We sell toys online under our own brand, and customers keep asking for a stunt car that follows the hand.
We want a radio-controlled toy car that drives in any direction and twists its axles against its body to lie flat or stand up.

1. Volume is 200,000 cars a year. The maker is a toy moulder with its own steel moulds and hand assembly with screwdrivers, hand presses and soldering irons. It cannot cut gears or turn metal.
2. The car drives forwards and sideways and spins on the spot. It reaches at least 8 km/h on a hard floor and climbs a 15° ramp.
3. On command it goes from flat to raised, or back, within 1 second. It can also keep twisting for as long as the child wants.
4. When raised, the body's underside is at least 35 mm above the floor.
5. Lying flat, it measures no more than 330 x 180 x 85 mm, to fit our shipping carton. It weighs no more than 800 g.
6. It runs for 30 minutes on one 3.7 V lithium-ion cell and draws no more than 9 W in steady driving.
7. The owner takes the cell out to charge it. Getting at the cell must need a tool, and no loose fastener may result.
8. It meets EN 71. A press of 110 N on the roof must do no harm in either pose, even when only two wheels touch the ground.
9. It survives five drops of 850 mm onto a hard floor, unpacked.
10. Children will force the axles by hand and hold the wheels still. Neither may break or burn anything, since that is what comes back as returns.
11. The owner can change a damaged wheel with a small screwdriver.
12. It answers our existing 2.4 GHz wrist sensor and hand transmitter, and stops when the signal is lost.
13. It has lights on both flanks and in all four wheels, and it makes sound.
14. It is for dry indoor floors.

The designer's answer:

## What the brief loads and moves

The roof press sets the strength. With two diagonal wheels down, each axle carries 55 N at one wheel, 62.5 mm off the middle: 55 × 62.5 = 3.4 N m of roll in each neck. The ramp needs 0.62 kg × 9.81 × sin 15° = 1.6 N of pull. Endless twisting means that no lead may wind up.

## Twisting without winding up

The body hangs between two pods. Each pod carries one axle on a neck that ends in a ball inside the body.

| Choice | Option | At the brief's limits | Result |
|---|---|---|---|
| Twist | Geared tilting hinge at each end | 55 N × 33 mm = 1.8 N m on the gear teeth when raised; no sideways swing | Out |
| Twist | Pod turning on a skew joint | The pod turns over every half turn and its leads wind up | Out |
| Twist | Bent neck, its tail led round a cone by a crank | Endless; dead centres when flat and at full height | Chosen |
| Wheels | Omni wheels | Each must stand skew at its corner, so two cannot share an axle | Out |
| Wheels | Mecanum | Both wheels of a pod share one axle line | Chosen |
| Wheel gears | Two stages, 6.8:1 | 1.3 N of pull, under 1.6 | Out |
| Wheel gears | Four stages, 46:1 | 4.6 km/h | Out |
| Wheel gears | Three stages, 17.6:1 | 3.1 N; 12 km/h free | Chosen |

The tail runs on a cone of 23° half angle and the neck is bent by the same 23°. The pod is therefore level at one dead centre and droops 46° at the other. With 47 mm from ball to axle, the body rises 47 × sin 46° = 34 mm. Between the poses the pods swing up to 23° sideways.

A cross inside each ball turns on two pegs from the body shells and carries the ball on trunnions. The pod can swing but not spin, so six leads pass straight through the 6 mm bore of the neck.

## The press on the roof

- **Tail:** flat, 55 × 47 / 20.25 = 128 N across the shaft. Its 5.3 mm section sees about 30 MPa. At dead centre this load goes through the crank into its saddle and does not turn the shaft. The raised pose therefore stands at its dead centre too: 16° past it, the press would put up to 0.4 N m on the shaft and could slip the clutch, dropping the body onto fingers under it. At 11° it puts 110 N × 14 mm × sin 11° = 0.29 N m there, just under the estimated slip of 0.3. Without friction in the clutch the limit would be 3.5°. The stopped motor gives way before the clutch does: its own friction, 0.15 A × 1.8 mN m/A = 0.27 mN m, holds only 0.27 × 296 / 0.92⁴ = 112 mN m at the shaft, which the press reaches at 4°. Past that the gears turn back and the body sinks, so how closely the motor stops has to be tested.
- **Pegs:** 3.4 N m over the cross's 21.2 mm is 160 N. Acting 4.4 mm from the shell on a 6.4 mm hollow peg (25 mm³), that gives 28 MPa.
- **Trunnions:** 7 mm, an estimated 45 MPa, still to be tested.
- **Neck:** wings on its flange lie between ribs of both pod halves and take the roll. A round neck alone could not.

## Twist drive and its clutch

Lifting the whole car would take at most 0.62 × 9.81 × 17 mm = 0.10 N m. Three stages (71:1) would give 0.12 N m from the chosen motor, which leaves little for friction. Four stages give 296:1, 0.45 N m and 51 rpm, so half a turn takes 0.6 s unloaded.

A forced axle could strip those gears, so the last wheel drives through six sprung dogs with 35° ramps. The spring is 7.2 mm compressed at 1.9 N/mm, about 14 N. Slip is estimated at 0.3 N m. Without friction it would be only 14 × tan 35° × 9.7 mm = 0.095 N m, so friction sets much of the value and it must be tested. An E-clip returns the spring's thrust to the hub, so the gearbox carries none.

Hub and cranks are pressed onto a 4 mm hexagonal bar, because play there would steer the car. A wiper on the front crank finds both poses on a small board.

## Wheels and pods

One 130-size motor drives each wheel. Set on edge, the two cans in a pod leave 6.5 mm between them for the axle rod. At the 1.33 A current limit each wheel gets 2.1 mN m × 17.6 × 0.92³ = 0.029 N m.

Ten rollers of 13.2 mm make a 75 mm wheel. At the changeover between rollers its radius is 37.4 mm against 37.5, so it runs smoothly. The roller pins lie in pockets that open along the axle, between two screwed plates. A lamp in each pod end shines into the translucent wheel, with no slip ring.

The wheel's journals run in the pod's own plastic, greased. A boss on the pod's end takes a push on the wheel before any gears are pinched.

## Pieces, materials, processes

At 200,000 a year every plastic piece earns a steel mould. Pods and body part through the shaft axes, so finished axles, and the finished twist drive, are laid in and not threaded through holes.

| Pieces | Count | Material | Process |
|---|---|---|---|
| Body shells, canopy, battery door | 4 | ABS | Injection moulding |
| Pod halves, gearbox case and lid, hub caps | 4, 2, 4 | ABS | Injection moulding |
| Wheel plates, faceted rings, light strips | 8, 4, 2 | PC, for light and toughness | Injection moulding |
| Pinions, compound gears, clutch hub, cranks, crosses | 5, 11, 1, 2, 2 | Acetal, for sliding | Injection moulding |
| Clutch wheel, output shafts, ball halves and covers | 1, 4, 4 | PA6, to run against acetal or ABS | Injection moulding |
| Roller cores and treads | 40, 40 | PP, TPE | Moulded, overmoulded |
| Twist shaft; axle rods | 1; 2 | Steel C45; stainless 304 | Sawn |
| Clutch spring; wiper | 1; 1 | Spring steel; phosphor bronze | Coiled; stamped |
| Circuit boards | 4 | FR4 | Etched, soldered |

Main walls are 1.8 mm, and ribs are 1.2 mm at the tip. The body's skin leans 7° at the seam so that it leaves the mould. The 46 gear and roller pins, the motors, cell, speaker, switch, connectors and 56 tapping screws are bought.

## Power and leads

An 18500 cell of 1,500 mAh feeds one main board. Each motor has its own current limit, and a blocked pod is turned off after a second. Leaving the ball, each pod's leads are pinched in a fork on the lower shell. There is 24 mm of wire between, of which the swing needs 21. Only the two pods' harnesses, and the two lamp boards', share a plug type.

## Assembly and service

1. Build the wheels, balls and gearbox.
2. Lay motors, gears, axle and neck in each lower pod half, and close it.
3. Lay the twist drive and pods belly up in a nest, and lower the belly shell onto them.
4. Turn over and screw the gearbox down; fit main board, plugs, lamp boards and light strips, then the roof.
5. Screw on the wheels, like hands on diagonal corners. Fit the cell and door.

One screw frees a wheel. The twist drive is changed as a unit, since its shaft is pressed.

## Check against the brief

1. **Volume and trade:** met. Gears are moulded; sawn shafts, spring, wiper and bare boards must come from suppliers.
2. **Driving:** all directions met. The ramp's slope is met, 3.1 N against 1.6. Flat, the belly would touch at a sharp top edge (112 mm × tan 7.5° = 15 mm, against 7.6 mm of clearance), so the car must cross that raised. Speed is 12 km/h free; to be tested under load.
3. **Twisting:** endless, met as far as no lead winds up. Each turn still flexes the leads at the ball, up to 51 times a minute; their life isn't shown and needs a flexing test. Time is 0.6 s free; to be tested with braking into the pose.
4. **Underside:** met, 41 mm. The pods themselves hang about 8.5 mm off the floor.
5. **Size:** met, 299 x 159 x 75 mm. Mass is estimated at 620 g; to be weighed.
6. **Power:** an estimated 2.4 A, or 9 W, with no slack; to be tested. 1.5 Ah / 2.4 A = 37 minutes, also to be tested.
7. **Cell:** met. The door's screw stays in the door.
8. **Roof press:** stresses as above; to be tested. Raised, the cranks stand at the dead centre, where the press does not turn the shaft. By the motor's estimated friction they may stop up to 4° off it, or 3.5° if the clutch had no friction; stop, friction and slip are to be tested. The rest of EN 71, such as small parts, edges, trapped fingers, sound level and chemicals, isn't shown, and must be checked before release.
9. **Drops:** to be tested. A landing on a wheel brings up to 0.62 × 9.81 × 0.85 m = 5.2 J, and can load the same tail as in 10, whose section must be worked out for this too.
10. **Forced axles and held wheels:** clutch and current limits provided; slip torque to be tested. Not met for an axle forced up or down in either pose: at a dead centre this does not slip the clutch but loads the tail, which is sized for the roof press alone. Before release its section must be worked out for a child's hand and tested; a thicker one changes the moulds for the ball halves and covers, and for the cranks, whose sockets leave it no room. The model still has the 5.3 mm tail, sized for the roof press alone.
11. **Wheel change:** met. A wheel of the wrong hand also fits its hexagon, so each left-hand wheel has a dot moulded inside, and the pod end that takes it has a bead.
12. **Radio:** the receiver is on the main board; pairing and stopping to be tested.
13. **Lights and sound:** provided, with a lamp board behind each flank's strip, a lamp at each wheel and a speaker. The strips are nearly black, so their brightness is to be tested.
14. **Indoor floors:** met on hard floors. Flat, the belly clears only 7.6 mm, and raised, the pods only 8.5, so thick rugs stay open in both poses: they would take larger wheels or slimmer pods, and the buyer has yet to say whether they count. The ball openings are unsealed and will admit hair and dust; runs on dusty floors must show whether they need a seal, which isn't in the model yet.

design.py (build123d, millimetres) builds the pieces and their assembly, and ends with product, the parts list, where each made piece names the folder of its shop programs. Its other words: bodies: what moves as one, the first standing still; joins: how the copies of a body hold; joints: a tree, each at 0 in the pose drawn; flexible: thin and springy; loops: pins that close a linkage; couples: gears, screws, belts and cables; rolls: how it runs on the floor; cables: drawn only; order: each copy with the way it comes from, and how far; show: about six seconds of the product at work; along: threaded on before the wire is fixed; yearly: how many are made in a year; spec: the ratings, loads, sizes and flows of such a product; drives: what moves each axis. Part 1 of 3:

FILE: design.py
"""Gesture-controlled twisting stunt car: a body and two axle pods on ball necks, on four mecanum wheels. It stands raised."""

import functools
import math
from bisect import bisect

from build123d import *


# ---- Axes. The body's own origin lies on the twist shaft, midway between the balls; the front is toward -x.
BALL_X = 65  # each ball's centre from the middle
ARM = 47  # ball to axle
CONE = 23  # half angle of the cone that the crank leads the tail round; the neck is bent down by as much, so the pods droop by twice that and the car rises to 101
CRANK_ANGLE = 0  # how far past the dead centre the raised pose stands; there a press on the roof doesn't turn the shaft
HALF_TRACK = 62.5
WHEEL_R = 37.5
WHEEL_TURNS = (17, 24, 9, -9)

# ---- Moulding and screws
WALL = 1.8
DRAFT = 1
RIB = 1.2  # at its tip
RIB_DRAFT, SKIN_DRAFT = 0.6, 7
SHUT_OFF = 4  # the lean of faces where steel shuts on steel
SCAR = 0.6  # the room left over a gate scar
CORNER_R, ROOT_R = 0.8, 0.5  # inside corners between walls, and at the roots of ribs and bosses
SCREW_D, PILOT_D, CLEAR_D, HEAD_ROOM_D, BOSS_D = 2.2, 1.7, 2.5, 4.8, 4.6
HUB_SCREW_D, HUB_PILOT_D = 2.6, 2.1
PIN_D, PIN_SEAT_D, PIN_BORE_D = 2, 2.1, 2.25  # steel pins, where they rest and where something turns on them
PIN_END_PLAY = 0.3  # at each end of a pin, which is cut to within 0.2
LEAD_IN = 0.3

# ---- Body. Rows: x, half width, height above the seam, depth below it, fullness above and below
BODY_ROWS = [(-66, 12, 14.5, 15, 2.3, 2.3), (-62, 16.5, 16.3, 17, 2.25, 2.3), (-53, 26.5, 19, 19.8, 2.1, 2.35), (-42, 37.5, 22.2, 23, 2, 2.4), (-31, 43.5, 24.8, 25.6, 2.15, 2.55), (-14, 46, 27.2, 27.2, 2.65, 2.8),
             (0, 45, 27.8, 27.4, 3.1, 3), (18, 41, 26.8, 27.3, 3.5, 3.3), (38, 32, 23.5, 25, 3.35, 3.1), (50, 25, 20, 21.7, 2.9, 2.75), (62, 16.5, 16.3, 17.5, 2.3, 2.3), (66, 12, 14.5, 15.2, 2.3, 2.3)]
# Ovals on the flanks: middle x and height, half length, half height, lean (rise of the middle line along x), crown
BLISTERS = {1: [(-25, 11.5, 26, 7.5, 0.09, 1.9), (42.5, 11, 14, 6.5, -0.14, 1.1)], -1: [(-25, 11.5, 26, 7, 0.06, 1.5), (42.5, 11.5, 14, 6.5, -0.1, 0.9)]}
OVAL, SCORE_W, SCORE_DEPTH = 2.6, 2.2, 0.55  # the ovals' fullness, and the groove that outlines each
CHEEK, CREASE_END = (-12, 35, 27, 0.7), {1: 53, -1: 51}  # the front flank stands proud as far as a crease: middle x, half length, height, step; the angles at which that ends
DIMPLE, DIMPLE_DEPTH = ((-41, 12.2), (-14.5, 16.3), (-24, 8.2), (-22.5, 12.6)), 1.8  # x and height of the corners of the three-sided dimple in each front blister, above and below, and of its deepest point
# The horseshoe round the canopy, from its nose to the tail of a fin: x, y and z of the crest, and its half width
HORSESHOE = [(-49.5, 0, 21.8, 2.2), (-48.6, 5.5, 21.8, 2.2), (-45.3, 11.8, 22.2, 2.2), (-38.5, 17.5, 23.7, 2.1), (-29, 22.4, 25.7, 2), (-19, 26.5, 27.8, 1.9), (-10, 29.6, 29.3, 1.8), (-3, 31.8, 29, 1.8), (3, 34, 26.4, 1.8), (8, 36.5, 21.5, 1.8), (12, 38.3, 13.5, 1.6)]
CANOPY = [(-45, 0), (-43, 7.5), (-36, 14.5), (-24, 20.6), (-10, 25.5), (3, 28.3), (14, 27.8), (26, 23.5), (38, 17.5), (49, 13.3), (57, 11.5)]  # half of its outline
CANOPY_TAIL_X, CANOPY_T, CANOPY_BLEND = 59.5, WALL, 0.9
CANOPY_SCREWS, CANOPY_PEG_X = [(-7, -11), (26, 9), (26, -9)], -39
COWL_R, COWL_ROOM_R, BALL_R = 17, 15, 14.5
MOUTH = [(14, 10.6), (8, 4), (5.2, -1), (3.3, -12)]  # edge of the cowl's opening: ahead of the ball's centre, and height
LUG_X, LUG_Y = 62.5, 19.6  # the four outer screw bosses
LUG_UPPER, LUG_LOWER, LUG_FLOOR = (5.2, 7.4), (7, 6.6), 2.5  # diameter and height of each half; what the screw clamps
CHIN_W, CHIN_DEPTH, CHIN_L = 13, 21, 17
STRIP_X, STRIP_H, STRIP_FLANGE_H, STRIP_T = (-53, 51), 6, 8.4, (3.1, 4.2)  # its flange lies between these depths
DOOR_X, DOOR_W, DOOR_T = (-11, 22), 60, 1.6
DOOR_DEPTH, DOOR_EDGE_DEPTH, DOOR_LIP = 29.9, 25.6, 1.2  # the lip over its tongue lies so much higher

# ---- Pod. Its origin is the middle of the axle, with +x toward the ball. Rows: y, reach ahead, reach behind, height
DRUM_ROWS = [(0, 27.5, 27, 21.5), (28, 27, 26.5, 20.3), (46, 23, 23, 17.5)]
BAND_ROWS = [(0, 30.6, 28.4, 23.6), (15, 30.2, 28.4, 23.2), (31, 28.2, 27.4, 21.2)]
HOOD_ROWS = [(0, 32.2, 27, 25), (6, 31.8, 27, 24.7), (13, 30.8, 26, 23.8)]
BAND_PLAN = [(-34, 28), (-13, 27), (-5, 28), (-1, 21), (12, 20), (30, 22)]  # half of its outline from above
HOOD_PLAN = [(-34, 4.5), (-24, 9.5), (-10, 8), (4, 10.5), (12, 10)]
VENT = [(5, 12.3), (4, 17), (-18, 14.3), (-10, 10.6)]  # the frame of each dummy vent
GILL, GILL_DEPTH = [(-15.5, 10.9), (-19, 13), (-27.5, 10.6)], 0.6  # the narrow recess ahead of it
CREST_BLEND = 1.8
END_RING_Y, END_RING_W, END_RING_H = 41.5, 0.8, 0.4  # a thin bead round each end of the drum
CREST_NOSE_X, CREST_W, CREST_TOP = 5, 23, [(3, 25.6), (17, 24), (26, 18.5), (30.5, 7)]  # the raised plate behind the hood, and its profile
FACETS = (90, 112, 135, 158)  # angles of the creases on the drum's front
COLLAR_D, COLLAR_X = 16, 32.2

# ---- Wheel. Its own z is the axle, outward.
ROLLERS, ROLLER_ANGLE = 10, 45
ROLLER_D, ROLLER_END_D, TREAD_L, CORE_L = 13.2, 11, 24.4, 26.4
CORE_END_D, CORE_WAIST_D, CORE_FLANGE = 9.6, 7, 2
ROLLER_PIN_L = 32
ROLLER_PITCH_R = WHEEL_R - ROLLER_D / 2
TOOTH_W, TOOTH_T, ROLLER_PLAY = 5.4, 4, 0.3  # the lugs that hold the pins
PIN_GRIP_D, POCKET_LEAD_IN = 1.92, 22  # the inner plate's pockets pinch the pins, so that the rollers stand while the outer plate goes on
DRUM_R, PLATE_H, PLATE_T = 23.3, 16.2, 1.6
RIM_R, RIM_H = 24.6, 14.4  # the star's inner edge slopes from this radius down to this height; the notches scallop it
STAR = [(31.6, 1.2), (30.6, 6.2), (29.4, 7.2), (30, 11), (30, 14), (28, 17.3)]  # a tenth of the plate's rim, round the first roller's lug
VALLEY_RUN, VALLEY_FALL, VALLEY_T, FACET_SLOPE = 10, 4, 2.2, 49  # the notch behind each lug falls outward; its wall, along the axle
BUTTON_D, BUTTON_H = 4.2, 0.35
PAD, PAD_H = [(25.8, -0.8), (29.8, -1.2), (29.2, 4.4), (25.5, 3.4)], 0.6  # the raised tab between two notches
RING_R, RING_RIM, CAP_R, CAP_H = 22.8, 1.4, 13.3, 15.6
RING_FACETS, RING_ROWS, FACET_H = 30, 6, 0.7
CAP_FLOOR_H, CAP_STUDS, CAP_STUD_R = 12.8, 6, 6.6
CAP_SEAT_R, RING_SEAT_H, RING_FLANGE_H, CAP_WELL_H, RING_PEG_D = 11.6, 12.6, 13.8, 7.5, 2
WHEEL_SCREWS, WHEEL_SCREW_R, WHEEL_WEB, SPIGOT = ROLLERS // 2, 17.2, 2.2, 0.8  # however the spigots meet, the pockets meet too
HUB_D, HUB_H, HUB_FLOOR, HEX_AF = 9.8, (-9.5, 6), 2, 6
HAND_MARK_R, HAND_MARK_D = 11, 3  # a dot inside each left-hand wheel, and a bead on the pod's end that takes it
CAP_FOOT_R, HUB_GATE_R = 2.7, 4  # the cap bears on the middle of the hub's end, and is bevelled away over the gate scar beside it

# ---- Wheel drives, along y from the pod's middle
MOTOR_D, MOTOR_FLATS, MOTOR_L, MOTOR_CAP_L, MOTOR_TAB_L, MOTOR_TAB_R = 20.1, 15.1, 25, 5, 3, 6.6  # 130-size motor
MOTOR_BOSS_D, MOTOR_BOSS_H, MOTOR_SHAFT_L = 6.1, 1.6, 9.4
MOTOR_REAR_D, MOTOR_REAR_H, MOTOR_OVERALL = 9.9, 2.3, 38  # its rear bearing, out of which the shaft stands a little
PINION_TEETH, SHIFT, BACKLASH = 10, 0.4, 0.16  # profile shift of every pinion, taken off its wheel; backlash in modules
PINION_L, PINION_BORE = 5.5, 1.92  # pressed onto the motor shaft's knurl
DRIVE_MODULE, DRIVE_TEETH = 0.6, 26
DRIVE_HUB_L, DRIVE_FACE, DRIVE_SMALL_L = 2.1, 3, 5.5
PINION_Y, IDLER_Y, LAY_Y, OUTPUT_Y = 15.2, 16.2, 21.4, 25
NOSE_D, NOSE_H = 4.4, 0.6  # on the output gear's back; it keeps the idler's teeth off that face
BULKHEAD_Y, LAY_WALL_Y, OUTER_WALL_Y, LAY_PIN_Y = 12.7, 17.9, 30.1, 17.6
TIE_X = 4.6  # two ribs tie the outer saddle to the pod's end, and take a pull on the wheel
THRUST_D, THRUST_PLAY = 13, 0.3  # the boss on the pod's end, against which the wheel's hub takes a push
JOURNAL_D = (7.95, 7.6)  # output shaft in the inner and the outer saddle
AXLE_ROD_L, LAY_PIN_L = 86, 15
POD_SCREWS = [(x, s * y) for x, y in ((-18, 36), (16, 37), (22, 13)) for s in (-1, 1)]
POD_FLOOR, LIP_H = 3, 1.2
LAMP_X, LAMP_Y = -11.5, 42.9

# ---- Neck, from the ball's centre, with +x toward the body
BALL_ROOM_R, BALL_GROOVE, BALL_LEDGE, BALL_RIBS = 12.2, 1, 4, (-90, -50, -33, -16.5, 0, 16.5, 33, 50, 90)
NECK_D, NECK_SEAT_D, NECK_FLANGE_D, NECK_WALL_X, NECK_BORE = 13, 11.4, 13.2, 27, 6
NECK_END_X = 22.5  # the flange's inner face, from the axle
WING_L, WING_H = 9, 7  # a wing on each side of the flange takes the pod's roll, so that nothing wedges the collar open
WING_SEAT_Y = (6.9, 8.5)  # the ribs of both pod halves, between which each wing lies
TAIL_L, TAIL_BALL_D = 22, 7
TAIL = [(12.5, 8.2), (14.5, 7.8), (18.3, 5.3), (TAIL_L, 4.4)]  # distance and diameter; it bears 120 N when a hand presses the roof with 110 N
BALL_SCREW_R, BALL_FLOOR = 9.3, 2.8
# With 110 N on the roof and only two wheels down, each neck bears 3.4 N m of roll: 28 MPa in the pegs and 45 in a trunnion
PEG_D, PEG_CORE_D, PEG_ROOT, CROSS_D, CROSS_H, CROSS_WEB = 6.4, 2.6, 0.4, 9.6, 21.2, 1.6
TRUNNION_D, TRUNNION_CORE_D, TRUNNION_L, TRUNNION_SEAT = 7, 3, 11.5, 5
WIRE_EXIT, WIRE_EXIT_W, WIRE_EXIT_H = 9, 4.8, 7.8  # angle above +x, width and depth of the notch that lets the leads out
WIRE_TONGUE_H = 4.8  # the cover's tongue fills so much of it, and keeps the leads clear of the tail

# ---- Twist drive, along x from the body's middle
SHAFT_AF, SHAFT_L = 4, 86
SHAFT_SEAT_AF, SHAFT_SEAT_L, SHAFT_GUIDE_AF = 3.9, 5, 4.1  # hub and cranks are pressed on, for any play here would steer the car; a wider mouth leads the bar in
CRANK_X, CRANK_R, CRANK_FLANGE_R, CRANK_FLANGE, CRANK_H, CRANK_HUB_D, CRANK_HUB_L = 39.6, 14, 15.6, 1.4, 5.2, 8, 4.6
SOCKET_H = 7.6
SADDLE_X, SADDLE_T, SADDLE_W = 41.3, 1.6, 34
FORK_Y, FORK_Z, FORK_D, FORK_GAP, FORK_H = 20.3, 7, 1.8, 1.8, 4.4  # beside each saddle two posts pinch the pod's leads, and hold them off the crank
WIPER_AT, WIPER_T, WIPER_W, WIPER_BASE, WIPER_FINGERS = (-8.5, -8), 0.12, 5.6, 2.8, (7, 10)
WIPER_BEND, WIPER_PRELOAD, WIPER_CURL, WIPER_TOE = 16, 6, 40, 0.8  # degrees; the toe turns back, so that it wipes both ways
TWIST_MODULE, TWIST_TEETH, FINAL_MODULE, FINAL_TEETH = 0.5, 42, 0.7, 40
TWIST_FACE, TWIST_SMALL_L, FINAL_SMALL_L, FINAL_FACE = 2.5, 3.5, 7.8, 4.5
MAIN_PIN_ANGLE, SIDE_PIN_ANGLE, MOTOR_ANGLE = 18, -87, 145  # from the shaft to the main pin, and from that to the other pin and the motor
LID_X, LID_T, CASE_BACK_X, CASE_WALL, SLEEVE_L = -33, 1.5, -12.5, 1.4, 17
MOTOR_GRIP, MOTOR_GRIP_L = 0.04, 3  # the motor is pressed into the bottom of its sleeve
TWIST_GEAR_X = (-16.3, -19.4, -22.5)  # the backs of the three compound gears
TWIST_PINION_X, GEAR_PIN_X, GEAR_PIN_L = -20.4, -35.8, 22
CLUTCH_X, CLUTCH_R, CLUTCH_T, CLUTCH_WEB, SLEEVE_D = -31, 12, 1.5, 2.2, 7.8
DOGS, DOG_H, DOG_W, DOG_FLANK, DOG_R = 6, 1, 4.2, 35, (8, 11.4)
SPRING_WIRE, SPRING_D, SPRING_COILS, SPRING_FREE = 0.9, 10.4, 4, 20
WASHER = (8.1, 12, 0.5)  # shim washer
CLIP_X, CLIP, CLIP_OPEN = -15.5, (7, 14, 0.9), 6.3  # DIN 6799 7: groove, outside, thickness. It takes the spring's thrust back into the hub.
CASE_SCREWS, CASE_PILOT_X = [(-16.4, 9.5), (-16.4, -9.5), (29.3, -0.4)], -24.5
CASE_EARS, EAR_T = [(-19.5, -23, -1), (-6, 24.5, 3)], 2  # the screws that hold the gearbox down: x, y and the height of the seat

# ---- Electrics, in the body
CELL_D, CELL_L, CELL_AT = 18.4, 52, (1.6, -14.6)  # 18500 cell with its protection
BAY, BAY_ROOF, BAY_WALL = [(-8, -26.7), (19, -26.7), (19, 3), (11.2, 3), (11.2, 26.7), (-8, 26.7)], -5.2, 1.5
TONGUE_W, TONGUE_Z, TONGUE_L, DOOR_SCREW = 11, -25, 2.4, (16.6, 8.4)
# The door's screw cuts its way through a land in the door's boss, and then turns free there on a plain neck. Undone, its whole thread lies in the boss, above the land.
DOOR_SCREW_L, DOOR_SCREW_Z, DOOR_BOSS_D, DOOR_POCKET_D = 12, -29.4, 5, 6.6
CAPTIVE_HOLE_D, CAPTIVE_LAND, CAPTIVE_NECK_D, CAPTIVE_NECK_L = 1.8, 2.9, 1.6, 7.6  # the land runs from the countersink to this depth
BATTERY_PLUG_AT, BATTERY_PLUG = (15.7, -12, -20.6), (6, 8, 8, 9)  # it lies flat just behind the door; section, and length of socket and plug
PLUG_LEDGES, PLUG_LEDGE_W, SOCKET_WINDOW_Y = (-16, -6), 1.1, -17.6  # the slack of its leads lies between the ledges; the socket comes in by a window in the bay's roof
PARTITION = (11.25, 12.3, -4.5, -18.5)  # between cell and plug: its faces in x, its end in y, its edge in z
BATTERY_LEADS_AT, BATTERY_LEAD_PITCH = (15.2, -18.5), 4.2  # where the socket's leads are soldered into the main board
RELIEF_AT, RELIEF_D = (19, -28), 2.7  # they are first threaded up through this hole in it, which takes the pull
SPEAKER_AT, SPEAKER_D, SPEAKER_OPEN = (31.1, -10, -20.3), 20, 16.8
SWITCH_AT, SWITCH_HOLES, SWITCH_TRAVEL = (28, 15, -17.8), 15, 3
SWITCH_LEVER_L = 11  # it stands 2.5 out of the belly, and short of the door
MAIN_BOARD = [(-10, -31), (22, -31), (38, -24), (38, 23), (29, 28), (19, 28), (19, -7), (-10, -7)]
MAIN_BOARD_Z, MAIN_BOARD_T = 4.8, 1.2
MAIN_SCREWS, MAIN_RESTS = [(-5.5, -11.5), (15.5, -11.5)], [(36, 19), (24, -26.5), (21.5, 5)]
# Sockets on the main board: series, ways and middle; their rows run along y. Only those of the two pods, and those of the two lamp boards, are alike.
SOCKETS = {"front pod": ("PH", 6, -6, -23), "rear pod": ("PH", 6, 29.5, 15.5), "twist motor": ("PH", 2, 22.8, 23.2), "position": ("ZH", 3, 1, -11.8),
           "near lamps": ("ZH", 2, 1, -27.4), "far lamps": ("ZH", 2, 22.2, 16.2), "speaker": ("PB", 2, 22.2, -3.9), "switch": ("PB", 3, 22.2, 9.8)}
SERIES = {"PH": (2, 3.9, 4.5, 6, 8), "ZH": (1.5, 3, 3.5, 4.5, 5.6), "PB": (1.25, 3, 3.2, 4.2, 5.6)}  # pitch, length beyond the row, width, height of the socket and with its plug
SERIES_NAMES = {"PH": "JST PH", "ZH": "JST ZH", "PB": "Molex PicoBlade"}
LAMP_BOARD_X, LAMP_BOARD_Y, LAMP_BOARD_H, SMALL_BOARD_T = (-27, 18), 34.2, 8, 1
POSITION_BOARD, POSITION_X, POSITION_HOLE = (-20.5, 13.5, 13.5), -36.2, 9  # its edges in y, its half height
POSITION_LEADS, LAMP_LEADS, LEAD_PITCH = -18.9, -13, 3.6  # where the leads enter those two boards, and how far apart
WIRE_D, BATTERY_WIRE_D = 0.9, 1.2  # 26 and 22 AWG

# ---- What follows from the axes
LOW, HIGH = (Align.CENTER, Align.CENTER, Align.MIN), (Align.CENTER, Align.CENTER, Align.MAX)


def sin(a):
    return math.sin(math.radians(a))


def cos(a):
    return math.cos(math.radians(a))


def tan(a):
    return math.tan(math.radians(a))


def bearing(a, b):
    return math.degrees(math.atan2(b[1] - a[1], b[0] - a[0]))


YAW = math.degrees(math.atan(tan(CONE) * sin(CRANK_ANGLE)))
DROOP = CONE + math.degrees(math.asin(sin(CONE) * cos(CRANK_ANGLE)))
SHAFT_Z = WHEEL_R + ARM * sin(DROOP)
THROW = TAIL_L * sin(CONE)
DRIVE_CENTRES = DRIVE_MODULE * (PINION_TEETH + DRIVE_TEETH) / 2
TWIST_CENTRES, FINAL_CENTRES = TWIST_MODULE * (PINION_TEETH + TWIST_TEETH) / 2, FINAL_MODULE * (PINION_TEETH + FINAL_TEETH) / 2
MAIN_PIN = (FINAL_CENTRES * cos(MAIN_PIN_ANGLE), FINAL_CENTRES * sin(MAIN_PIN_ANGLE))
SIDE_PIN, TWIST_MOTOR = ((MAIN_PIN[0] + TWIST_CENTRES * cos(a), MAIN_PIN[1] + TWIST_CENTRES * sin(a)) for a in (SIDE_PIN_ANGLE, MOTOR_ANGLE))
SPRING_L = CLIP_X - WASHER[2] - CLUTCH_X - CLUTCH_WEB


# ---- Features that many pieces share
def flat(points, plane=Plane.XY):
    """A face through corners given in a plane."""
    return Face(Wire.make_polygon([plane.from_local_coords(p) for p in points]))


def both_sides(half):
    """A closed outline from its half at +y."""
    return [*half, *((x, -y) for x, y in reversed(half) if y)]


def prism(points, z0, z1, draft=0.0):
    """An outline at z0, drawn to z1; it narrows by the draft on the way."""
    turn = math.copysign(1, sum(a[0] * b[1] - a[1] * b[0] for a, b in zip(points, points[1:] + points[:1])))
    far, step = [], abs(z1 - z0) * tan(draft) * turn
    for a, b, c in zip(points[-1:] + points, points, points[1:] + points[:1]):
        u, v = (Vector(b) - Vector(a)).normalized(), (Vector(c) - Vector(b)).normalized()
        far.append((Vector(b) + Vector(-u.Y - v.Y, u.X + v.X) * (step / (1 + u.dot(v))) + Vector(0, 0, z1)))
    near = [Vector(x, y, z0) for x, y in points]
    sides = [[near[k - 1], near[k], far[k], far[k - 1]] for k in range(len(points))]
    return hull_of([near, far, *sides])


def hull_of(facets):
    """The solid that flat facets enclose."""
    solid = Solid(Shell([Face(Wire.make_polygon(corners)) for corners in facets]))
    return solid.fix()


def block(x0, x1, y0, y1, z0, z1, draft=0.0):
    return prism([(x0, y0), (x1, y0), (x1, y1), (x0, y1)], z0, z1, draft)


def rib(x0, x1, y0, y1, tip, root):
    """A drafted rib, with these sizes at its tip."""
    return block(x0, x1, y0, y1, tip, root, -RIB_DRAFT)


def post(x, y, d, z0, z1, draft=0.0):
    """A round boss or core pin of diameter d at z0, which widens by the draft toward z1."""
    plane = Plane((x, y, z0), z_dir=(0, 0, z1 - z0))
    return Solid.make_cone(d / 2, d / 2 + abs(z1 - z0) * tan(draft), abs(z1 - z0), plane) if draft else Solid.make_cylinder(d / 2, abs(z1 - z0), plane)


def rod(d, a, b):
    """A cylinder from one point to another."""
    return Solid.make_cylinder(d / 2, (Vector(b) - Vector(a)).length, Plane(a, z_dir=Vector(b) - Vector(a)))


def turned(profile, x=0.0, y=0.0):
    """A profile of (radius, z), revolved about an upright axis."""
    return Solid.revolve(flat(profile, Plane.XZ), 360, Axis.Z).translate((x, y, 0))


def along_x(profile):
    """A profile of (radius, x), revolved about the x axis."""
    return Solid.revolve(flat([(x, -r) for r, x in profile]), 360, Axis.X)


def bore(x, y, d, mouth, floor, draft=0.0):
    """A cored hole of diameter d at its floor, with a lead-in at its mouth."""
    step, r = math.copysign(LEAD_IN, floor - mouth), d / 2 + (abs(floor - mouth) - LEAD_IN) * tan(draft)
    return turned([(0, mouth), (r + LEAD_IN, mouth), (r, mouth + step), (d / 2, floor), (0, floor)], x, y)


def pilot(x, y, mouth, floor, d=PILOT_D):
    """The drafted hole for a tapping screw; it has diameter d where the thread grips."""
    return bore(x, y, d - 2 * (abs(floor - mouth) - 2 * d) * tan(RIB_DRAFT), mouth, floor, RIB_DRAFT)


def screw_well(x, y, d, floor, mouth):
    """From a seam outward: the recess for the other half's boss, the screw's hole, and the well for its head."""
    s, r = math.copysign(1, floor), (BOSS_D - 0.05) / 2
    return turned([(0, 0), (r + LEAD_IN, 0), (r, s * LEAD_IN), (r, s * SPIGOT), (CLEAR_D / 2, s * SPIGOT), (CLEAR_D / 2, floor), (d / 2, floor), (d / 2 + abs(mouth - floor) * tan(RIB_DRAFT), mouth), (0, mouth)], x, y)


def across(points, y0, y1):
    """An outline of (x, z), drawn along y."""
    return Solid.extrude(flat(points, Plane.XZ.offset(-y0)), (0, y1 - y0, 0))


def nearest(shapes, *points):
    """The corner or edge that lies nearest to each of these points."""
    return [shapes.sort_by_distance(point)[0] for point in points]


def off_seam(edges):
    """Those that don't lie in z = 0, in a fixed order."""
    return ShapeList(edge for edge in edges if abs(edge.center().Z) > 0.1).sort_by(lambda edge: tuple(round(v, 2) for v in edge.center()))


def creases(shape, hollow):
    """A shape's sharp edges off the seam: its inside corners, or else those that stand out."""
    normals = {}
    for face in shape.faces():
        for edge in face.edges():
            normals.setdefault(edge, []).append(face.normal_at(edge @ 0.5))
    return off_seam(edge for edge, n in normals.items() if n[0].get_angle(n[-1]) > 45 and shape.is_inside(edge @ 0.5 + (n[0] - n[-1]) * 0.05) == hollow)


def stand_in(room, *features):
    """Takes ribs and bosses that stand apart out of the room inside a shell, and rounds their roots."""
    add(features, mode=Mode.SUBTRACT)
    fillet(off_seam(room.edges(Select.NEW)), ROOT_R)


def joined(shapes):
    first, *rest = shapes
    return first.fuse(*rest) if rest else first


def other_end(shape):
    return shape.rotate(Axis.Z, 180)


def other_side(shape):
    return shape.mirror(Plane.XZ)


def blend(t):
    t = min(max(t, 0), 1)
    return t * t * (3 - 2 * t)


# ---- The body's skin
def body_row(x):
    """Half width, height, depth and both fullnesses at x, on curves through the rows that never overshoot them."""
    rates = [[(v - u) / (b[0] - a[0]) for u, v in zip(a, b)] for a, b in zip(BODY_ROWS, BODY_ROWS[1:])]
    slopes = [rates[0], *([2 * p * q / (p + q) if p * q > 0 else 0 for p, q in zip(a, b)] for a, b in zip(rates, rates[1:])), rates[-1]]
    k = min(max(bisect([r[0] for r in BODY_ROWS], x) - 1, 0), len(rates) - 1)
    h = BODY_ROWS[k + 1][0] - BODY_ROWS[k][0]
    t = (x - BODY_ROWS[k][0]) / h
    return [(1 + 2 * t) * (1 - t) ** 2 * a + t * (1 - t) ** 2 * h * p + t * t * (3 - 2 * t) * b + t * t * (t - 1) * h * q for a, b, p, q in zip(BODY_ROWS[k], BODY_ROWS[k + 1], slopes[k], slopes[k + 1])][1:]


def relief(x, z, side, inside=False):
    """How far cheek and blisters stand out of the plain skin. The inside gives way behind the dimple."""
    mid, long, high, step = CHEEK
    out = step * blend((1 - math.hypot(max(x - mid, 0) / long, z / high)) * long / 12 + 0.4) * blend((x - STRIP_X[0]) / long) * blend((high - 2 - z) / 12)
    for mid, level, long, high, lean, crown in BLISTERS[side]:
        out += crown * math.exp(-2.4 * (((x - mid) / long) ** 4 + ((z - level - lean * (x - mid)) / high) ** 2))
    return out - inside * DIMPLE_DEPTH * math.exp(-((x - DIMPLE[-1][0] + 3) / 17) ** 4 - ((z - DIMPLE[-1][1] + 1) / 6) ** 2)


def flank(x, side, inset, count, shaped):
    """A quarter of the section at x, as (y, height) from the seam to the crown."""
    (half, *row), ahead, behind = body_row(x), body_row(x - 0.5), body_row(x + 0.5)
    k = (1 - side) // 2
    high, n = row[k] - inset * math.hypot(1, behind[1 + k] - ahead[1 + k]), row[2 + k]
    half -= inset * math.hypot(1, behind[0] - ahead[0])

    def plain(a):
        r = (abs(cos(a)) ** n + abs(sin(a)) ** n) ** (-1 / n)
        return Vector(cos(a) * r * (half - tan(SKIN_DRAFT) * high * sin(a) * r), high * sin(a) * r)

    points = []
    for a in (90 * j / count for j in range(count)):
        p, way = plain(a), (plain(a + 1) - plain(a - 1)).normalized()
        out = shaped * relief(x, p.Y, side, inset > 0) * blend((90 - a) / 30)
        points.append((p.X + way.Y * out, p.Y - way.X * out * blend(a / 20)))
    return [*points, (0, high)]


@functools.cache
def skin(side, inset=0.0, shaped=True):
    """The body above (1) or below (-1) its seam, as one loft; with an inset, the same so far under the surface."""
    count, steps = (18, 38) if inset == 0 else (13, 28)
    x0, x1 = BODY_ROWS[0][0] + max(inset, 0), BODY_ROWS[-1][0] - max(inset, 0)
    sections = []
    for x in (x0 + (x1 - x0) * k / steps for k in range(steps + 1)):
        half = flank(x, side, inset, count, shaped)
        points = [Vector(x, y, side * z) for y, z in half] + [Vector(x, -y, side * z) for y, z in half[-2::-1]]
        sections.append(Wire([Edge.make_spline(points, parameters=list(range(len(points)))), Edge.make_line(points[-1], points[0])]))
    return Solid.make_loft(sections)


def skin_height(x, y):
    """About how high the roof stands over the seam at this place."""
    half, high, _, n, _ = body_row(x)
    return high * (1 - abs(y / (half - high * tan(SKIN_DRAFT))) ** n) ** (1 / n)


def on_flank(x, z, side=1):
    """The point of the skin at this length and height, and the normal there."""
    def point(x, z):
        section = flank(x, side, 0, 60, True)
        (y0, z0), (y1, z1) = section[(k := bisect([p[1] for p in section], z)) - 1], section[k]
        return Vector(x, y0 + (y1 - y0) * (z - z0) / (z1 - z0), side * z)

    return point(x, z), (point(x, z + 0.4) - point(x, z - 0.4)).cross(point(x + 0.5, z) - point(x - 0.5, z)).normalized() * side


def score(places, side):
    """A vee groove through these places (x, height) of the flank, which runs out at both ends."""
    spots, sections = [on_flank(x, z, side) for x, z in places], []
    for k, (p, out) in enumerate(spots):
        beside = out.cross(spots[min(k + 1, len(spots) - 1)][0] - spots[max(k - 1, 0)][0]).normalized() * (0.8 * SCORE_W)
        apex = p - out * (SCORE_DEPTH * {0: -0.6, 1: 0.55}.get(min(k, len(spots) - 1 - k), 1))
        sections.append(Wire.make_polygon([apex, apex + out * (1.6 * SCORE_DEPTH) + beside, apex + out * 2, apex + out * (1.6 * SCORE_DEPTH) - beside]))
    return Solid.make_loft(sections)


def scores(side):
    """The crease behind the cheek, and a groove round each blister, open toward the seam where the mould could not draw it."""
    full = lambda v: math.copysign(abs(v) ** (2 / OVAL), v)
    turns = [-34, -21, -9, 0, 9, *range(22, 159, 17), 171, 180, 189, 201, 214]
    grooves = [score([(mid + long * full(cos(a)), level + high * full(sin(a)) + lean * long * full(cos(a))) for a in turns], side) for mid, level, long, high, lean, _ in BLISTERS[side]]
    mid, long, high, _ = CHEEK
    grooves.append(score([(mid + long * cos(a), high * sin(a)) for a in range(1, CREASE_END[side], 3)], side))
    return [*grooves, *map(other_side, grooves)]


def horseshoe():
    """The bead round the canopy's nose, which rises into a fin on each side."""
    crest = [Vector(x, -y, z) for x, y, z, _ in HORSESHOE[:0:-1]] + [Vector(x, y, z) for x, y, z, _ in HORSESHOE]
    widths = [row[3] for row in HORSESHOE[:0:-1] + HORSESHOE]
    sections = []
    for k, (top, half) in enumerate(zip(crest, widths)):
        way = crest[min(k + 1, len(crest) - 1)] - crest[max(k - 1, 0)]
        out = Vector(-way.Y, way.X).normalized()
        foot = 11 if abs(top.Y) > 20 else 8
        shape = [(half + 0.9, foot), (half + 0.5, 0.55 * foot), (0.9 * half, 1.5), (0.55 * half, 0.4), (0, 0)]
        points = [top + out * u - Vector(0, 0, v) for u, v in shape + [(-u, v) for u, v in shape[-2::-1]]]
        sections.append(Wire([Edge.make_spline(points), Edge.make_line(points[-1], points[0])]))
    return Solid.make_loft(sections)


def dimples(side):
    """A shallow three-sided pyramid, pressed into each front blister."""
    *corners, (top, normal) = [on_flank(x, z, side) for x, z in DIMPLE]
    tip, (a, b, c) = top - normal * DIMPLE_DEPTH, [p - out * 0.3 for p, out in corners]
    up, out = Vector(0.3, -0.9, 9 * side), Vector(0, 9, 1.5 * side)  # two walls stand along the pull; the one toward the seam is a ledge
    one = hull_of([[tip, a, b], [tip, b, c], [tip, c, a], [a, b, b + up, a + up], [b, c, b + up], [c, c + out, b + up], [c, a, a + out, c + out], [a, a + up, a + out], [a + up, b + up, a + out], [b + up, c + out, a + out]])
    return [one, other_side(one)]


def cowls(side, r):
    """Half balls over both necks."""
    one = Solid.make_sphere(r, angle1=0, angle2=90).rotate(Axis.X, 0 if side > 0 else 180).rotate(Axis.Z, 180).translate((-BALL_X, 0, 0))
    return [one, other_end(one)]


def mouths():
    """What is cut away before each ball, so that the neck can sweep its cone."""
    edge = [Vector(-BALL_X - x, -COWL_R - 1, z) for x, z in MOUTH]
    rest = [edge[-1], edge[-1] + Vector(0.4, 0, -20), edge[-1] + Vector(-30, 0, -20), Vector(edge[-1].X - 30, edge[0].Y, edge[0].Z), edge[0]]
    one = Solid.extrude(Face(Wire([Edge.make_spline(edge, [edge[1] - edge[0], rest[1] - rest[0] + Vector(0.4, 0, 0)]), *(Edge.make_line(a, b) for a, b in zip(rest, rest[1:]))])), (0, 2 * COWL_R + 2, 0))
    return [one, other_end(one)]


LUGS = [(a * LUG_X, b * LUG_Y) for a in (-1, 1) for b in (-1, 1)]


def chins(inset=0.0):
    """The scoop under each ball."""
    front, half = -BALL_X - MOUTH[-1][0] - 1 + 1.4 * inset, CHIN_W / 2 - inset
    plan = prism(both_sides([(front, half - 2), (front + 2, half), (front + CHIN_L, half)]), -8, -CHIN_DEPTH - 1, 2)
    one = plan & across([(front - 1, 0), (front - 1, inset - CHIN_DEPTH), (front + 5, inset - CHIN_DEPTH), (front + CHIN_L + 1, inset - CHIN_DEPTH + 2.6), (front + CHIN_L + 1, 0)], -CHIN_W, CHIN_W)
    return [one, other_end(one)]


def strip_band(x0, x1, outer, inner, z):
    """An outline that follows the body's waist from x0 to x1, between two depths under the skin."""
    waist = lambda x: Vector(x, body_row(x)[0] + relief(x, 0, 1), z)
    lines = []
    for depth in (outer, inner):
        spots = [x0 + (x1 - x0) * k / 30 for k in range(31)]
        lines.append([waist(x) - Vector(0, depth * math.hypot(1, (body_row(x + 1)[0] - body_row(x - 1)[0]) / 2)) for x in spots])
    return Wire([Edge.make_spline(lines[0]), Edge.make_line(lines[0][-1], lines[1][-1]), Edge.make_spline(lines[1][::-1]), Edge.make_line(lines[1][0], lines[0][0])])


def belly_arc(x0, x1, half, up, top=-10):
    """A block whose underside is the door's arc, raised by up."""
    radius = ((DOOR_W / 2) ** 2 + (rise := DOOR_DEPTH - DOOR_EDGE_DEPTH) ** 2) / (2 * rise)
    return block(x0, x1, -half, half, top, -DOOR_DEPTH - 1, DRAFT) & rod(2 * (radius - up), (x0 - 1, 0, radius - DOOR_DEPTH), (x1 + 1, 0, radius - DOOR_DEPTH))


# ---- The pod's skin; both halves are drawn above their seam
def pod_loft(rows, inset, facets=()):
    """Half ovals along y, mirrored about the middle; with facets, the front quarter is flats."""
    sections = []
    for y, ahead, behind, high in [(-y, *r) for y, *r in rows[:0:-1]] + rows:
        ahead, behind, high = ahead - inset, behind - inset, high - inset
        at = lambda a: Vector((behind if a < 90 else ahead) * cos(a), y, high * sin(a))
        quarter = lambda a, long: Edge.make_bezier(at(a), at(a) + Vector(0, 0, high), at(90), weights=[1, math.sqrt(0.5), 1])
        corners = [at(a) for a in (*facets, 180)]
        front = [Edge.make_line(a, b) for a, b in zip(corners, corners[1:])] if facets else [quarter(180, ahead)]
        sections.append(Wire([quarter(0, behind), *front, Edge.make_line(at(180), at(0))]))
    return Solid.make_loft(sections, ruled=True)


def crest(inset=0.0):
    half = CREST_W / 2 - inset
    with BuildPart() as plate:
        with BuildSketch():
            with Locations((CREST_NOSE_X + CREST_W / 2 - 2, 0)):
                Circle(half + 2)
            with Locations((CREST_NOSE_X + CREST_W / 2 - 2, 0)):
                Rectangle(CREST_W, 2 * half + 4, align=(Align.MIN, Align.CENTER))
        extrude(amount=30, taper=5)
        side = [(x - inset * (k > 1), z - inset * (k < 3)) for k, (x, z) in enumerate(CREST_TOP)]
        end = side[-1][0] + 0.3
        add(Solid.extrude(Face(Wire([Edge.make_spline([(x, -20, z) for x, z in side]), *Wire.make_polygon([(x, -20, z) for x, z in (side[-1], (end, 0), (0, 0), (0, side[0][1]), side[0])], close=False).edges()])), (0, 40, 0)), mode=Mode.INTERSECT)
        if not inset:
            top = max(plate.faces().filter_by(GeomType.EXTRUSION), key=lambda face: face.area)
            fillet(top.edges().sort_by(Axis.Z)[1:], CREST_BLEND)
    return plate.part


@functools.cache
def pod_skin(upper, inset=0.0):
    """Drum, band and hood; on the upper half also crest and vents."""
    end = DRUM_ROWS[-1][0] - inset - 0.01
    with BuildPart() as pod:
        add(pod_loft(DRUM_ROWS, inset, FACETS))
        add(block(-40, 40, -end, end, 0, 30, 1.5), mode=Mode.INTERSECT)
        add(pod_loft(BAND_ROWS, inset) & prism(both_sides([(x, y - 1.2 * inset) for x, y in BAND_PLAN]), 0, 30, 3))
        if upper:
            add(crest(inset))
        if not inset:
            face = HALF_TRACK + HUB_H[0] - THRUST_PLAY
            boss = along_x([(0, end - 1), (THRUST_D / 2, end - 1), (THRUST_D / 2 - 0.2, face - 0.1), (0, face + 0.1)]).rotate(Axis.Z, 90) & block(-10, 10, 0, face + 1, 0, 10)
            bead = pod_loft(DRUM_ROWS, -END_RING_H, FACETS) & block(-40, 40, END_RING_Y - END_RING_W / 2, END_RING_Y + END_RING_W / 2, 30, 0, -RIB_DRAFT)
            add([boss, other_side(boss), bead, other_side(bead)])
            add(pod_loft(HOOD_ROWS, 0) & prism(both_sides(HOOD_PLAN), 0, 30, 2))
            add(along_x([(0, NECK_WALL_X - 3), (COLLAR_D / 2, NECK_WALL_X - 3), (COLLAR_D / 2, COLLAR_X - 0.8), (COLLAR_D / 2 - 0.6, COLLAR_X - 0.1), (0, COLLAR_X + 0.1)]) & block(0, 40, -10, 10, 0, 10))
        if upper and not inset:
            frame = pod_loft(BAND_ROWS, -0.9) & prism(VENT, 15, 26, 2)
            middle = sum((Vector(p) for p in VENT), Vector()) / len(VENT)
            slot = prism([tuple(middle + (Vector(p) - middle) * 0.62)[:2] for p in VENT], 26, 15, 2) - pod_loft(BAND_ROWS, 0.4)
            add([frame, other_side(frame)])
            gill = prism(GILL, 4, 26, -1) - pod_loft(BAND_ROWS, GILL_DEPTH)
            add([slot, other_side(slot), gill, other_side(gill)], mode=Mode.SUBTRACT)
    return pod.part


# ---- Wheel
def roller_plane(hand=1):
    """The first roller's middle and axis, in the wheel."""
    return Plane((ROLLER_PITCH_R, 0, 0), x_dir=(1, 0, 0), z_dir=(0, hand * sin(ROLLER_ANGLE), cos(ROLLER_ANGLE)))


def round_about(shape, count=ROLLERS):
    return [shape.rotate(Axis.Z, 360 * k / count) for k in range(count)]


TOOTH_FACE = CORE_L / 2 + ROLLER_PLAY


def valley():
    """The vee notch behind the first lug: one side is the lug's end, and the other a flat facet."""
    plane, top = roller_plane(), PLATE_H + PAD_H + 0.2
    foot = plane.from_local_coords((0, TOOTH_W / 2, TOOTH_FACE + TOOTH_T))
    way = (foot - plane.from_local_coords((-VALLEY_RUN, TOOTH_W / 2 - VALLEY_FALL / cos(ROLLER_ANGLE), TOOTH_FACE + TOOTH_T))) / VALLEY_FALL
    apex, deep, aside = foot - way * (top - foot.Z), foot + way * VALLEY_FALL, Vector(-way.Y, way.X).normalized()
    lug, facet = Vector(deep.X, apex.Y, top), Vector(deep.X, deep.Y, top) + aside * (top - deep.Z) / tan(FACET_SLOPE)
    return hull_of([[apex, lug, facet], [apex, lug, deep], [apex, deep, facet], [lug, deep, facet]])


@functools.cache
def crown(seat_d):
    """The star with ten lugs that both wheel plates carry on their drum; each lug has a pocket, open along the axle, for a pin's end."""
    plane, half, under = roller_plane(), TOOTH_W / 2, PLATE_H - PLATE_T
    outline = prism([(x * cos(a) - y * sin(a), x * sin(a) + y * cos(a)) for a in range(0, 360, 360 // ROLLERS) for x, y in STAR], 0, PLATE_H)
    front, back = plane.from_local_coords((0, -half, TOOTH_FACE)), plane.from_local_coords((0, half, TOOTH_FACE + TOOTH_T))
    with BuildPart() as root:  # all between the lug and the star, and the wall under the notch
        with BuildSketch(Plane.YZ.offset(ROLLER_PITCH_R)):
            Polygon((front.Y, front.Z), (back.Y, back.Z), (back.Y + (PLATE_H - back.Z) * tan(DRAFT), PLATE_H), (front.Y - (PLATE_H - front.Z) * tan(DRAFT), PLATE_H), align=None)
        extrude(amount=-12)
        add(valley().translate((0, 0, -VALLEY_T)))
        add(outline, mode=Mode.INTERSECT)
    with BuildPart() as tooth:
        with BuildSketch(plane.offset(TOOTH_FACE)):
            Circle(half)
            Rectangle(12, TOOTH_W, align=(Align.MAX, Align.CENTER))
        extrude(amount=TOOTH_T)
        add(root.part)
        x = STAR[2][0] - 1.2
        add(prism([(DRUM_R + 0.9, front.Y + 1.4), (x, front.Y + 1.4), (x, back.Y - 1.9), (DRUM_R - 0.9, back.Y - 1.9)], under, 0, -DRAFT) - valley().translate((0, 0, 0.2 - VALLEY_T)), mode=Mode.SUBTRACT)  # cored out
    r, end = seat_d / 2, ROLLER_PIN_L / 2 + PIN_END_PLAY
    with BuildPart() as pocket:
        with BuildSketch(plane.offset(TOOTH_FACE - 2)):
            with Locations((0, r - PIN_SEAT_D / 2)):
                Circle(r)
                Rectangle(2 * r, 5, align=(Align.CENTER, Align.MIN))
        extrude(amount=end - TOOTH_FACE + 2)
        knee, flare = plane.from_local_coords((0, 0.6, TOOTH_FACE)).Z, r + 2 * tan(POCKET_LEAD_IN)
        add(across([(ROLLER_PITCH_R - r, knee), (ROLLER_PITCH_R + r, knee), (ROLLER_PITCH_R + flare, knee - 2), (ROLLER_PITCH_R - flare, knee - 2)], front.Y, back.Y))
        add(block(0, 40, 0, plane.from_local_coords((0, PIN_SEAT_D / 2, end)).Y, 0, 20), mode=Mode.INTERSECT)
    with BuildPart() as ring:
        add(outline & block(-40, 40, -40, 40, under, PLATE_H))
        add([*round_about(tooth.part), *round_about(prism(PAD, PLATE_H, PLATE_H + PAD_H, 35))])
        add(round_about(pocket.part), mode=Mode.SUBTRACT)
        add(turned([(0, 0), (DRUM_R - 0.3, 0), (DRUM_R - 0.3, RIM_H - 2), (RIM_R + 0.4, PLATE_H), (0, PLATE_H)]), mode=Mode.SUBTRACT)
    return ring.part


def buttons():
    """The round head that each lug shows on its end."""
    return round_about(roller_plane().offset(TOOTH_FACE + TOOTH_T) * post(0, 0, BUTTON_D, 0, BUTTON_H, -50))


def make_roller_core():
    """Its bore is narrowest in the middle, where the mould's two pins meet."""
    a, b, neck = CORE_L / 2, CORE_L / 2 - CORE_FLANGE, PIN_BORE_D / 2 - 0.05
    mouth = neck + a * tan(RIB_DRAFT)
    with BuildPart() as core:
        with BuildSketch(Plane.XZ):
            Polygon(*both_sides([(neck, 0), (mouth, a - LEAD_IN), (mouth + LEAD_IN, a), (TOOTH_W / 2, a), (CORE_END_D / 2 - 0.4, a - 0.3), (CORE_END_D / 2, a - 0.8), (CORE_END_D / 2, b), (CORE_WAIST_D / 2, b - 1)])[::-1], align=None)
        revolve(axis=Axis.Z)
    return core.part


def make_roller_tread():
    a, b = TREAD_L / 2, CORE_L / 2 - CORE_FLANGE
    with BuildPart() as tread:
        with BuildSketch(Plane.XZ):
            with BuildLine():
                ThreePointArc((ROLLER_END_D / 2, -a), (ROLLER_D / 2, 0), (ROLLER_END_D / 2, a))
                Polyline(*both_sides([(CORE_WAIST_D / 2, b - 1), (CORE_END_D / 2, b), (CORE_END_D / 2, a), (ROLLER_END_D / 2, a)][::-1]))
            make_face()
        revolve(axis=Axis.Z)
    return tread.part


RING_PEGS = [(0, -WHEEL_SCREW_R), (0, WHEEL_SCREW_R)]
FLARE = [(DRUM_R, PLATE_H - 6.2), (RIM_R + 0.7, PLATE_H - PLATE_T), (RIM_R + 0.7, PLATE_H), (RIM_R, PLATE_H)]  # where the drum meets the star

def make_faceted_ring():
    """A shallow dome of clear diamonds inside a plain rim, which the pod's lamp lights from behind."""
    inner, outer, steps = CAP_R - 0.3, RING_R - RING_RIM + 0.25, 2 * RING_FACETS

    def corner(row, k):
        r, a = inner + (outer - inner) * row / RING_ROWS, 360 * (k % steps) / steps
        return Vector(r * cos(a), r * sin(a), CAP_H - 1 - 0.7 * (row / RING_ROWS) ** 2 + FACET_H * ((row + k) % 2) * (0 < row < RING_ROWS))

    foot = lambda k: Vector(corner(RING_ROWS, k).X, corner(RING_ROWS, k).Y, RING_SEAT_H - 1)
    facets = [[corner(0, k) for k in range(steps)], [foot(k) for k in range(steps)], *([corner(RING_ROWS, k), corner(RING_ROWS, k + 1), foot(k + 1), foot(k)] for k in range(steps))]
    for row in range(RING_ROWS):
        for k in range(steps):
            a, b, c, d = corner(row, k), corner(row, k + 1), corner(row + 1, k + 1), corner(row + 1, k)
            facets += [[a, b, d], [b, c, d]] if (row + k) % 2 else [[a, b, c], [a, c, d]]
    with BuildPart() as ring:
        with BuildSketch(Plane.XZ):
            Polygon((CAP_SEAT_R, RING_SEAT_H), (RING_R, RING_SEAT_H), (RING_R - 0.1, CAP_H + 1), (CAP_R + SCAR, CAP_H + 1), (CAP_R + SCAR - 0.1, RING_FLANGE_H), (CAP_SEAT_R + 0.05, RING_FLANGE_H), align=None)
        revolve(axis=Axis.Z)
        add(hull_of(facets), mode=Mode.INTERSECT)
        with BuildSketch(Plane.XZ) as rim:
            Polygon((RING_R - RING_RIM, RING_SEAT_H), (RING_R, RING_SEAT_H), (RING_R - 0.05, RIM_H), (RING_R - RING_RIM + 0.05, RIM_H), align=None)
            fillet(rim.vertices().group_by(Axis.Y)[-1], 0.4)
        revolve(axis=Axis.Z)
        add([post(x, y, RING_PEG_D, RING_SEAT_H - PLATE_T + 0.2, RING_SEAT_H) for x, y in RING_PEGS])
    return ring.part


def make_hub_cap():
    floor, hole = CAP_FLOOR_H, HUB_SCREW_D / 2 + 0.15
    dish, root = (CAP_R - 3.3, floor), (4.3, floor - 1.5)
    with BuildPart() as cap:
        with BuildSketch(Plane.XZ) as section:
            with BuildLine():
                Polyline((CAP_R - 2.2, CAP_H - 0.3), dish, (4.7, floor), (4.4, floor + 1), (3.1, floor + 1), (2.7, CAP_WELL_H), (hole, CAP_WELL_H), (hole, HUB_H[1]), (CAP_FOOT_R, HUB_H[1]), (4.1, CAP_WELL_H - 0.2), root,
                         (CAP_SEAT_R - 0.5, floor - 1.5), (CAP_SEAT_R - 0.15, floor - 1), (CAP_SEAT_R - 0.1, RING_FLANGE_H), (CAP_R, RING_FLANGE_H), (CAP_R - 0.1, CAP_H - 0.7))
                ThreePointArc((CAP_R - 0.1, CAP_H - 0.7), (CAP_R - 1.1, CAP_H), (CAP_R - 2.2, CAP_H - 0.3))
            make_face()
            fillet(nearest(section.vertices(), dish, root), CORNER_R)
        revolve(axis=Axis.Z)
        with Locations((0, 0, floor)), PolarLocations(CAP_STUD_R, CAP_STUDS, 20):  # dummy wheel nuts
            Cone(1.1, 0.7, 0.8, align=LOW)
    return cap.part


WHEEL_SCREW_SPOTS = [(WHEEL_SCREW_R * cos(360 * k / WHEEL_SCREWS), WHEEL_SCREW_R * sin(360 * k / WHEEL_SCREWS)) for k in range(WHEEL_SCREWS)]


def hexagon(af, z0, z1, draft=0.0):
    return prism([(af / 2 / cos(30) * cos(a), af / 2 / cos(30) * sin(a)) for a in range(0, 360, 60)], z0, z1, draft)


@functools.cache
def make_outer_plate_right():
    roof = RING_SEAT_H - PLATE_T
    with BuildPart() as plate:
        with BuildSketch(Plane.XZ):
            Polygon((DRUM_R - 1.6, 0), (DRUM_R - 0.2, 0), *FLARE, (RING_R + 0.15, RIM_H), (RING_R + 0.1, RING_SEAT_H), (CAP_SEAT_R + LEAD_IN, RING_SEAT_H), (CAP_SEAT_R, RING_SEAT_H - LEAD_IN), (CAP_SEAT_R, roof),
                    (DRUM_R - 1.8, roof), align=None)
        revolve(axis=Axis.Z)
        add(crown(PIN_SEAT_D))
        add(round_about(valley()), mode=Mode.SUBTRACT)
        add(buttons())
        add([post(x, y, BOSS_D - 0.2, -SPIGOT, roof + 0.2, RIB_DRAFT) for x, y in WHEEL_SCREW_SPOTS])
        add([pilot(x, y, -SPIGOT, roof, PILOT_D + 0.15) for x, y in WHEEL_SCREW_SPOTS], mode=Mode.SUBTRACT)
        add([bore(x, y, RING_PEG_D + 0.1, RING_SEAT_H, roof) for x, y in RING_PEGS], mode=Mode.SUBTRACT)
    return plate.part


@functools.cache
def make_inner_plate_right():
    """Drawn with its lugs up; in the wheel it is turned over."""
    mouth, top = -HUB_H[0], -HUB_H[1]
    roots = (HUB_D / 2, 0), (DRUM_R - 1.9, WHEEL_WEB), (HUB_D / 2 + 0.2, WHEEL_WEB)  # where the web meets hub and drum
    with BuildPart() as plate:
        with BuildSketch(Plane.XZ) as section:
            Polygon((0, top), (HUB_D / 2 - 0.15, top), roots[0], (DRUM_R - 0.2, 0), *FLARE, (DRUM_R - 0.9, RIM_H), *roots[1:], (HUB_D / 2, mouth), (0, mouth), align=None)
            fillet(nearest(section.vertices(), *roots), CORNER_R)
        revolve(axis=Axis.Z)
        add(crown(PIN_GRIP_D))
        add(round_about(valley()), mode=Mode.SUBTRACT)
        add(buttons())
        add([hexagon(HEX_AF + 0.1, top + HUB_FLOOR, mouth, -RIB_DRAFT), post(0, 0, HEX_AF + 0.2, mouth - 0.8, mouth, 40)], mode=Mode.SUBTRACT)
        add(post(0, 0, HEAD_ROOM_D, top + HUB_FLOOR - SCAR, top + HUB_FLOOR), mode=Mode.SUBTRACT)  # room for the shaft's gate scar
        Cylinder(HUB_SCREW_D / 2 + 0.15, 2 * mouth, mode=Mode.SUBTRACT)
        with Locations(*WHEEL_SCREW_SPOTS):
            Cylinder(CLEAR_D / 2, 3 * WHEEL_WEB, mode=Mode.SUBTRACT)
        add([bore(x, y, BOSS_D - 0.05, 0, SPIGOT) for x, y in WHEEL_SCREW_SPOTS], mode=Mode.SUBTRACT)
    return plate.part


def make_outer_plate_left():
    with BuildPart() as plate:
        add(make_outer_plate_right())
        mirror(about=Plane.XZ, mode=Mode.REPLACE)
    return plate.part


def make_inner_plate_left():
    with BuildPart() as plate:
        add(make_inner_plate_right())
        mirror(about=Plane.XZ, mode=Mode.REPLACE)
        add(post(HAND_MARK_R, 0, HAND_MARK_D, WHEEL_WEB + 0.6, WHEEL_WEB - 0.6, DRAFT))
    return plate.part


# ---- Gears
def teeth(module, count):
    """A 20 degree involute wheel with a tooth on +x. Pinions are shifted out and their wheels in."""
    shift = SHIFT if count == PINION_TEETH else -SHIFT
    pitch = module * count / 2
    base, root, tip = pitch * cos(20), pitch + module * (shift - 1.25), pitch + module * (shift + (0.85 if shift > 0 else 1))
    involute = lambda r: math.sqrt((r / base) ** 2 - 1) - math.acos(base / r)
    half = lambda r: math.degrees(module * (math.pi / 2 + 2 * shift * tan(20) - BACKLASH * (0.25 if shift > 0 else 0.75)) / (2 * pitch) + involute(pitch) - involute(max(r, base)))
    start, edges = max(root, base), []
    for k in range(count):
        at = lambda r, side, k=k: Vector(r * cos(360 * k / count + side * half(r)), r * sin(360 * k / count + side * half(r)))
        for side in (-1, 1):
            edges.append(Edge.make_three_point_arc(at(start, side), at((start + tip) / 2, side), at(tip, side)))
            if start > root:
                edges.append(Edge.make_line(at(root, side), at(start, side)))
        edges += [Edge.make_line(at(tip, -1), at(tip, 1)), Edge.make_line(at(root, 1), at(root, -1, k + 1))]
    return Face(Wire(edges))


def through_bore(d, z0, z1):
    """A bore with a lead-in at both ends."""
    return turned([(0, z0), (d / 2 + 0.2, z0), (d / 2, z0 + 0.2), (d / 2, z1 - 0.2), (d / 2 + 0.2, z1), (0, z1)])


def pinion(module):
    with BuildPart() as gear:
        extrude(teeth(module, PINION_TEETH), PINION_L, (0, 0, 1))
        add(through_bore(PINION_BORE, 0, PINION_L), mode=Mode.SUBTRACT)
    return gear.part


def compound_gear(module, count, face, small_module, small_l, hub_l=0.0):
    with BuildPart() as gear:
        extrude(teeth(module, count), face, (0, 0, 1))
        extrude(teeth(small_module, PINION_TEETH).translate((0, 0, face)), small_l, (0, 0, 1))
        if hub_l:
            Cylinder(BOSS_D / 2 - 0.1, hub_l, align=HIGH)
        add(through_bore(PIN_BORE_D - 0.1, -hub_l, face + small_l), mode=Mode.SUBTRACT)
    return gear.part


def make_drive_pinion():
    return pinion(DRIVE_MODULE)


def make_twist_pinion():
    return pinion(TWIST_MODULE)


def make_drive_gear():
    return compound_gear(DRIVE_MODULE, DRIVE_TEETH, DRIVE_FACE, DRIVE_MODULE, DRIVE_SMALL_L, DRIVE_HUB_L)


def make_twist_gear():
    return compound_gear(TWIST_MODULE, TWIST_TEETH, TWIST_FACE, TWIST_MODULE, TWIST_SMALL_L)


def make_twist_final_gear():
    return compound_gear(TWIST_MODULE, TWIST_TEETH, TWIST_FACE, FINAL_MODULE, FINAL_SMALL_L)


def make_output_shaft():
    """The last gear, two journals and the hexagon that drives the wheel."""
    end, hub = HALF_TRACK + HUB_H[1] - HUB_FLOOR - OUTPUT_Y, HALF_TRACK + HUB_H[0] - OUTPUT_Y - 0.5
    wall, outer = OUTER_WALL_Y - OUTPUT_Y, DRUM_ROWS[-1][0] - OUTPUT_Y
    a, b = (d / 2 for d in JOURNAL_D)
    with BuildPart() as shaft:
        extrude(teeth(DRIVE_MODULE, DRIVE_TEETH).translate((0, 0, NOSE_H)), DRIVE_FACE + 0.4, (0, 0, 1))
        Cylinder(NOSE_D / 2, NOSE_H, align=LOW)
        with BuildSketch(Plane.XZ):
            Polygon((0, 1), (a + 0.9, 1), (a + 0.8, wall - 0.2), (a, wall - 0.2), (b, outer), (b - 0.08, hub), (0, hub), align=None)
        revolve(axis=Axis.Z)
        add(hexagon(HEX_AF - 0.08, end, hub, -RIB_DRAFT) & turned([(0, hub), (b + 1, hub), (b, end - 0.8), (b - 0.8, end), (0, end)]))
        add([bore(0, 0, PIN_BORE_D - 0.1, 0, AXLE_ROD_L / 2 - OUTPUT_Y + 0.3, RIB_DRAFT), pilot(0, 0, end, AXLE_ROD_L / 2 - OUTPUT_Y + 3.5, HUB_PILOT_D)], mode=Mode.SUBTRACT)
    return shaft.part


def make_axle_rod():
    with BuildPart() as wire:
        Cylinder(PIN_D / 2, AXLE_ROD_L)
    return wire.part


# ---- Pod
def pod_height(x, y):
    """About how high the drum's inside stands over the seam."""
    (y0, *a), (y1, *b) = DRUM_ROWS[:2] if abs(y) < DRUM_ROWS[1][0] else DRUM_ROWS[1:]
    ahead, behind, high = (u + (v - u) * (abs(y) - y0) / (y1 - y0) - WALL for u, v in zip(a, b))
    return high * math.sqrt(1 - (x / (behind if x > 0 else ahead)) ** 2)


def motor_outline(play=0.0):
    return Face(Wire.make_circle(MOTOR_D / 2 + play)) & Face.make_rect(MOTOR_D + 2, MOTOR_FLATS + 2 * play)


def seam_cuts():
    """Saddles in the outer wall for the shafts, the lamps and the neck."""
    end, reach = DRUM_ROWS[-1][0], 25
    neck = rod(NECK_SEAT_D + 0.1, (NECK_WALL_X - 1, 0, 0), (NECK_WALL_X + reach, 0, 0))
    one = [rod(JOURNAL_D[1] + 0.25, (0, end - 4, 0), (0, end + reach, 0)), rod(5.1, (LAMP_X, end - 4, 0), (LAMP_X, end + reach, 0))]
    return [neck, *one, *map(other_side, one)]
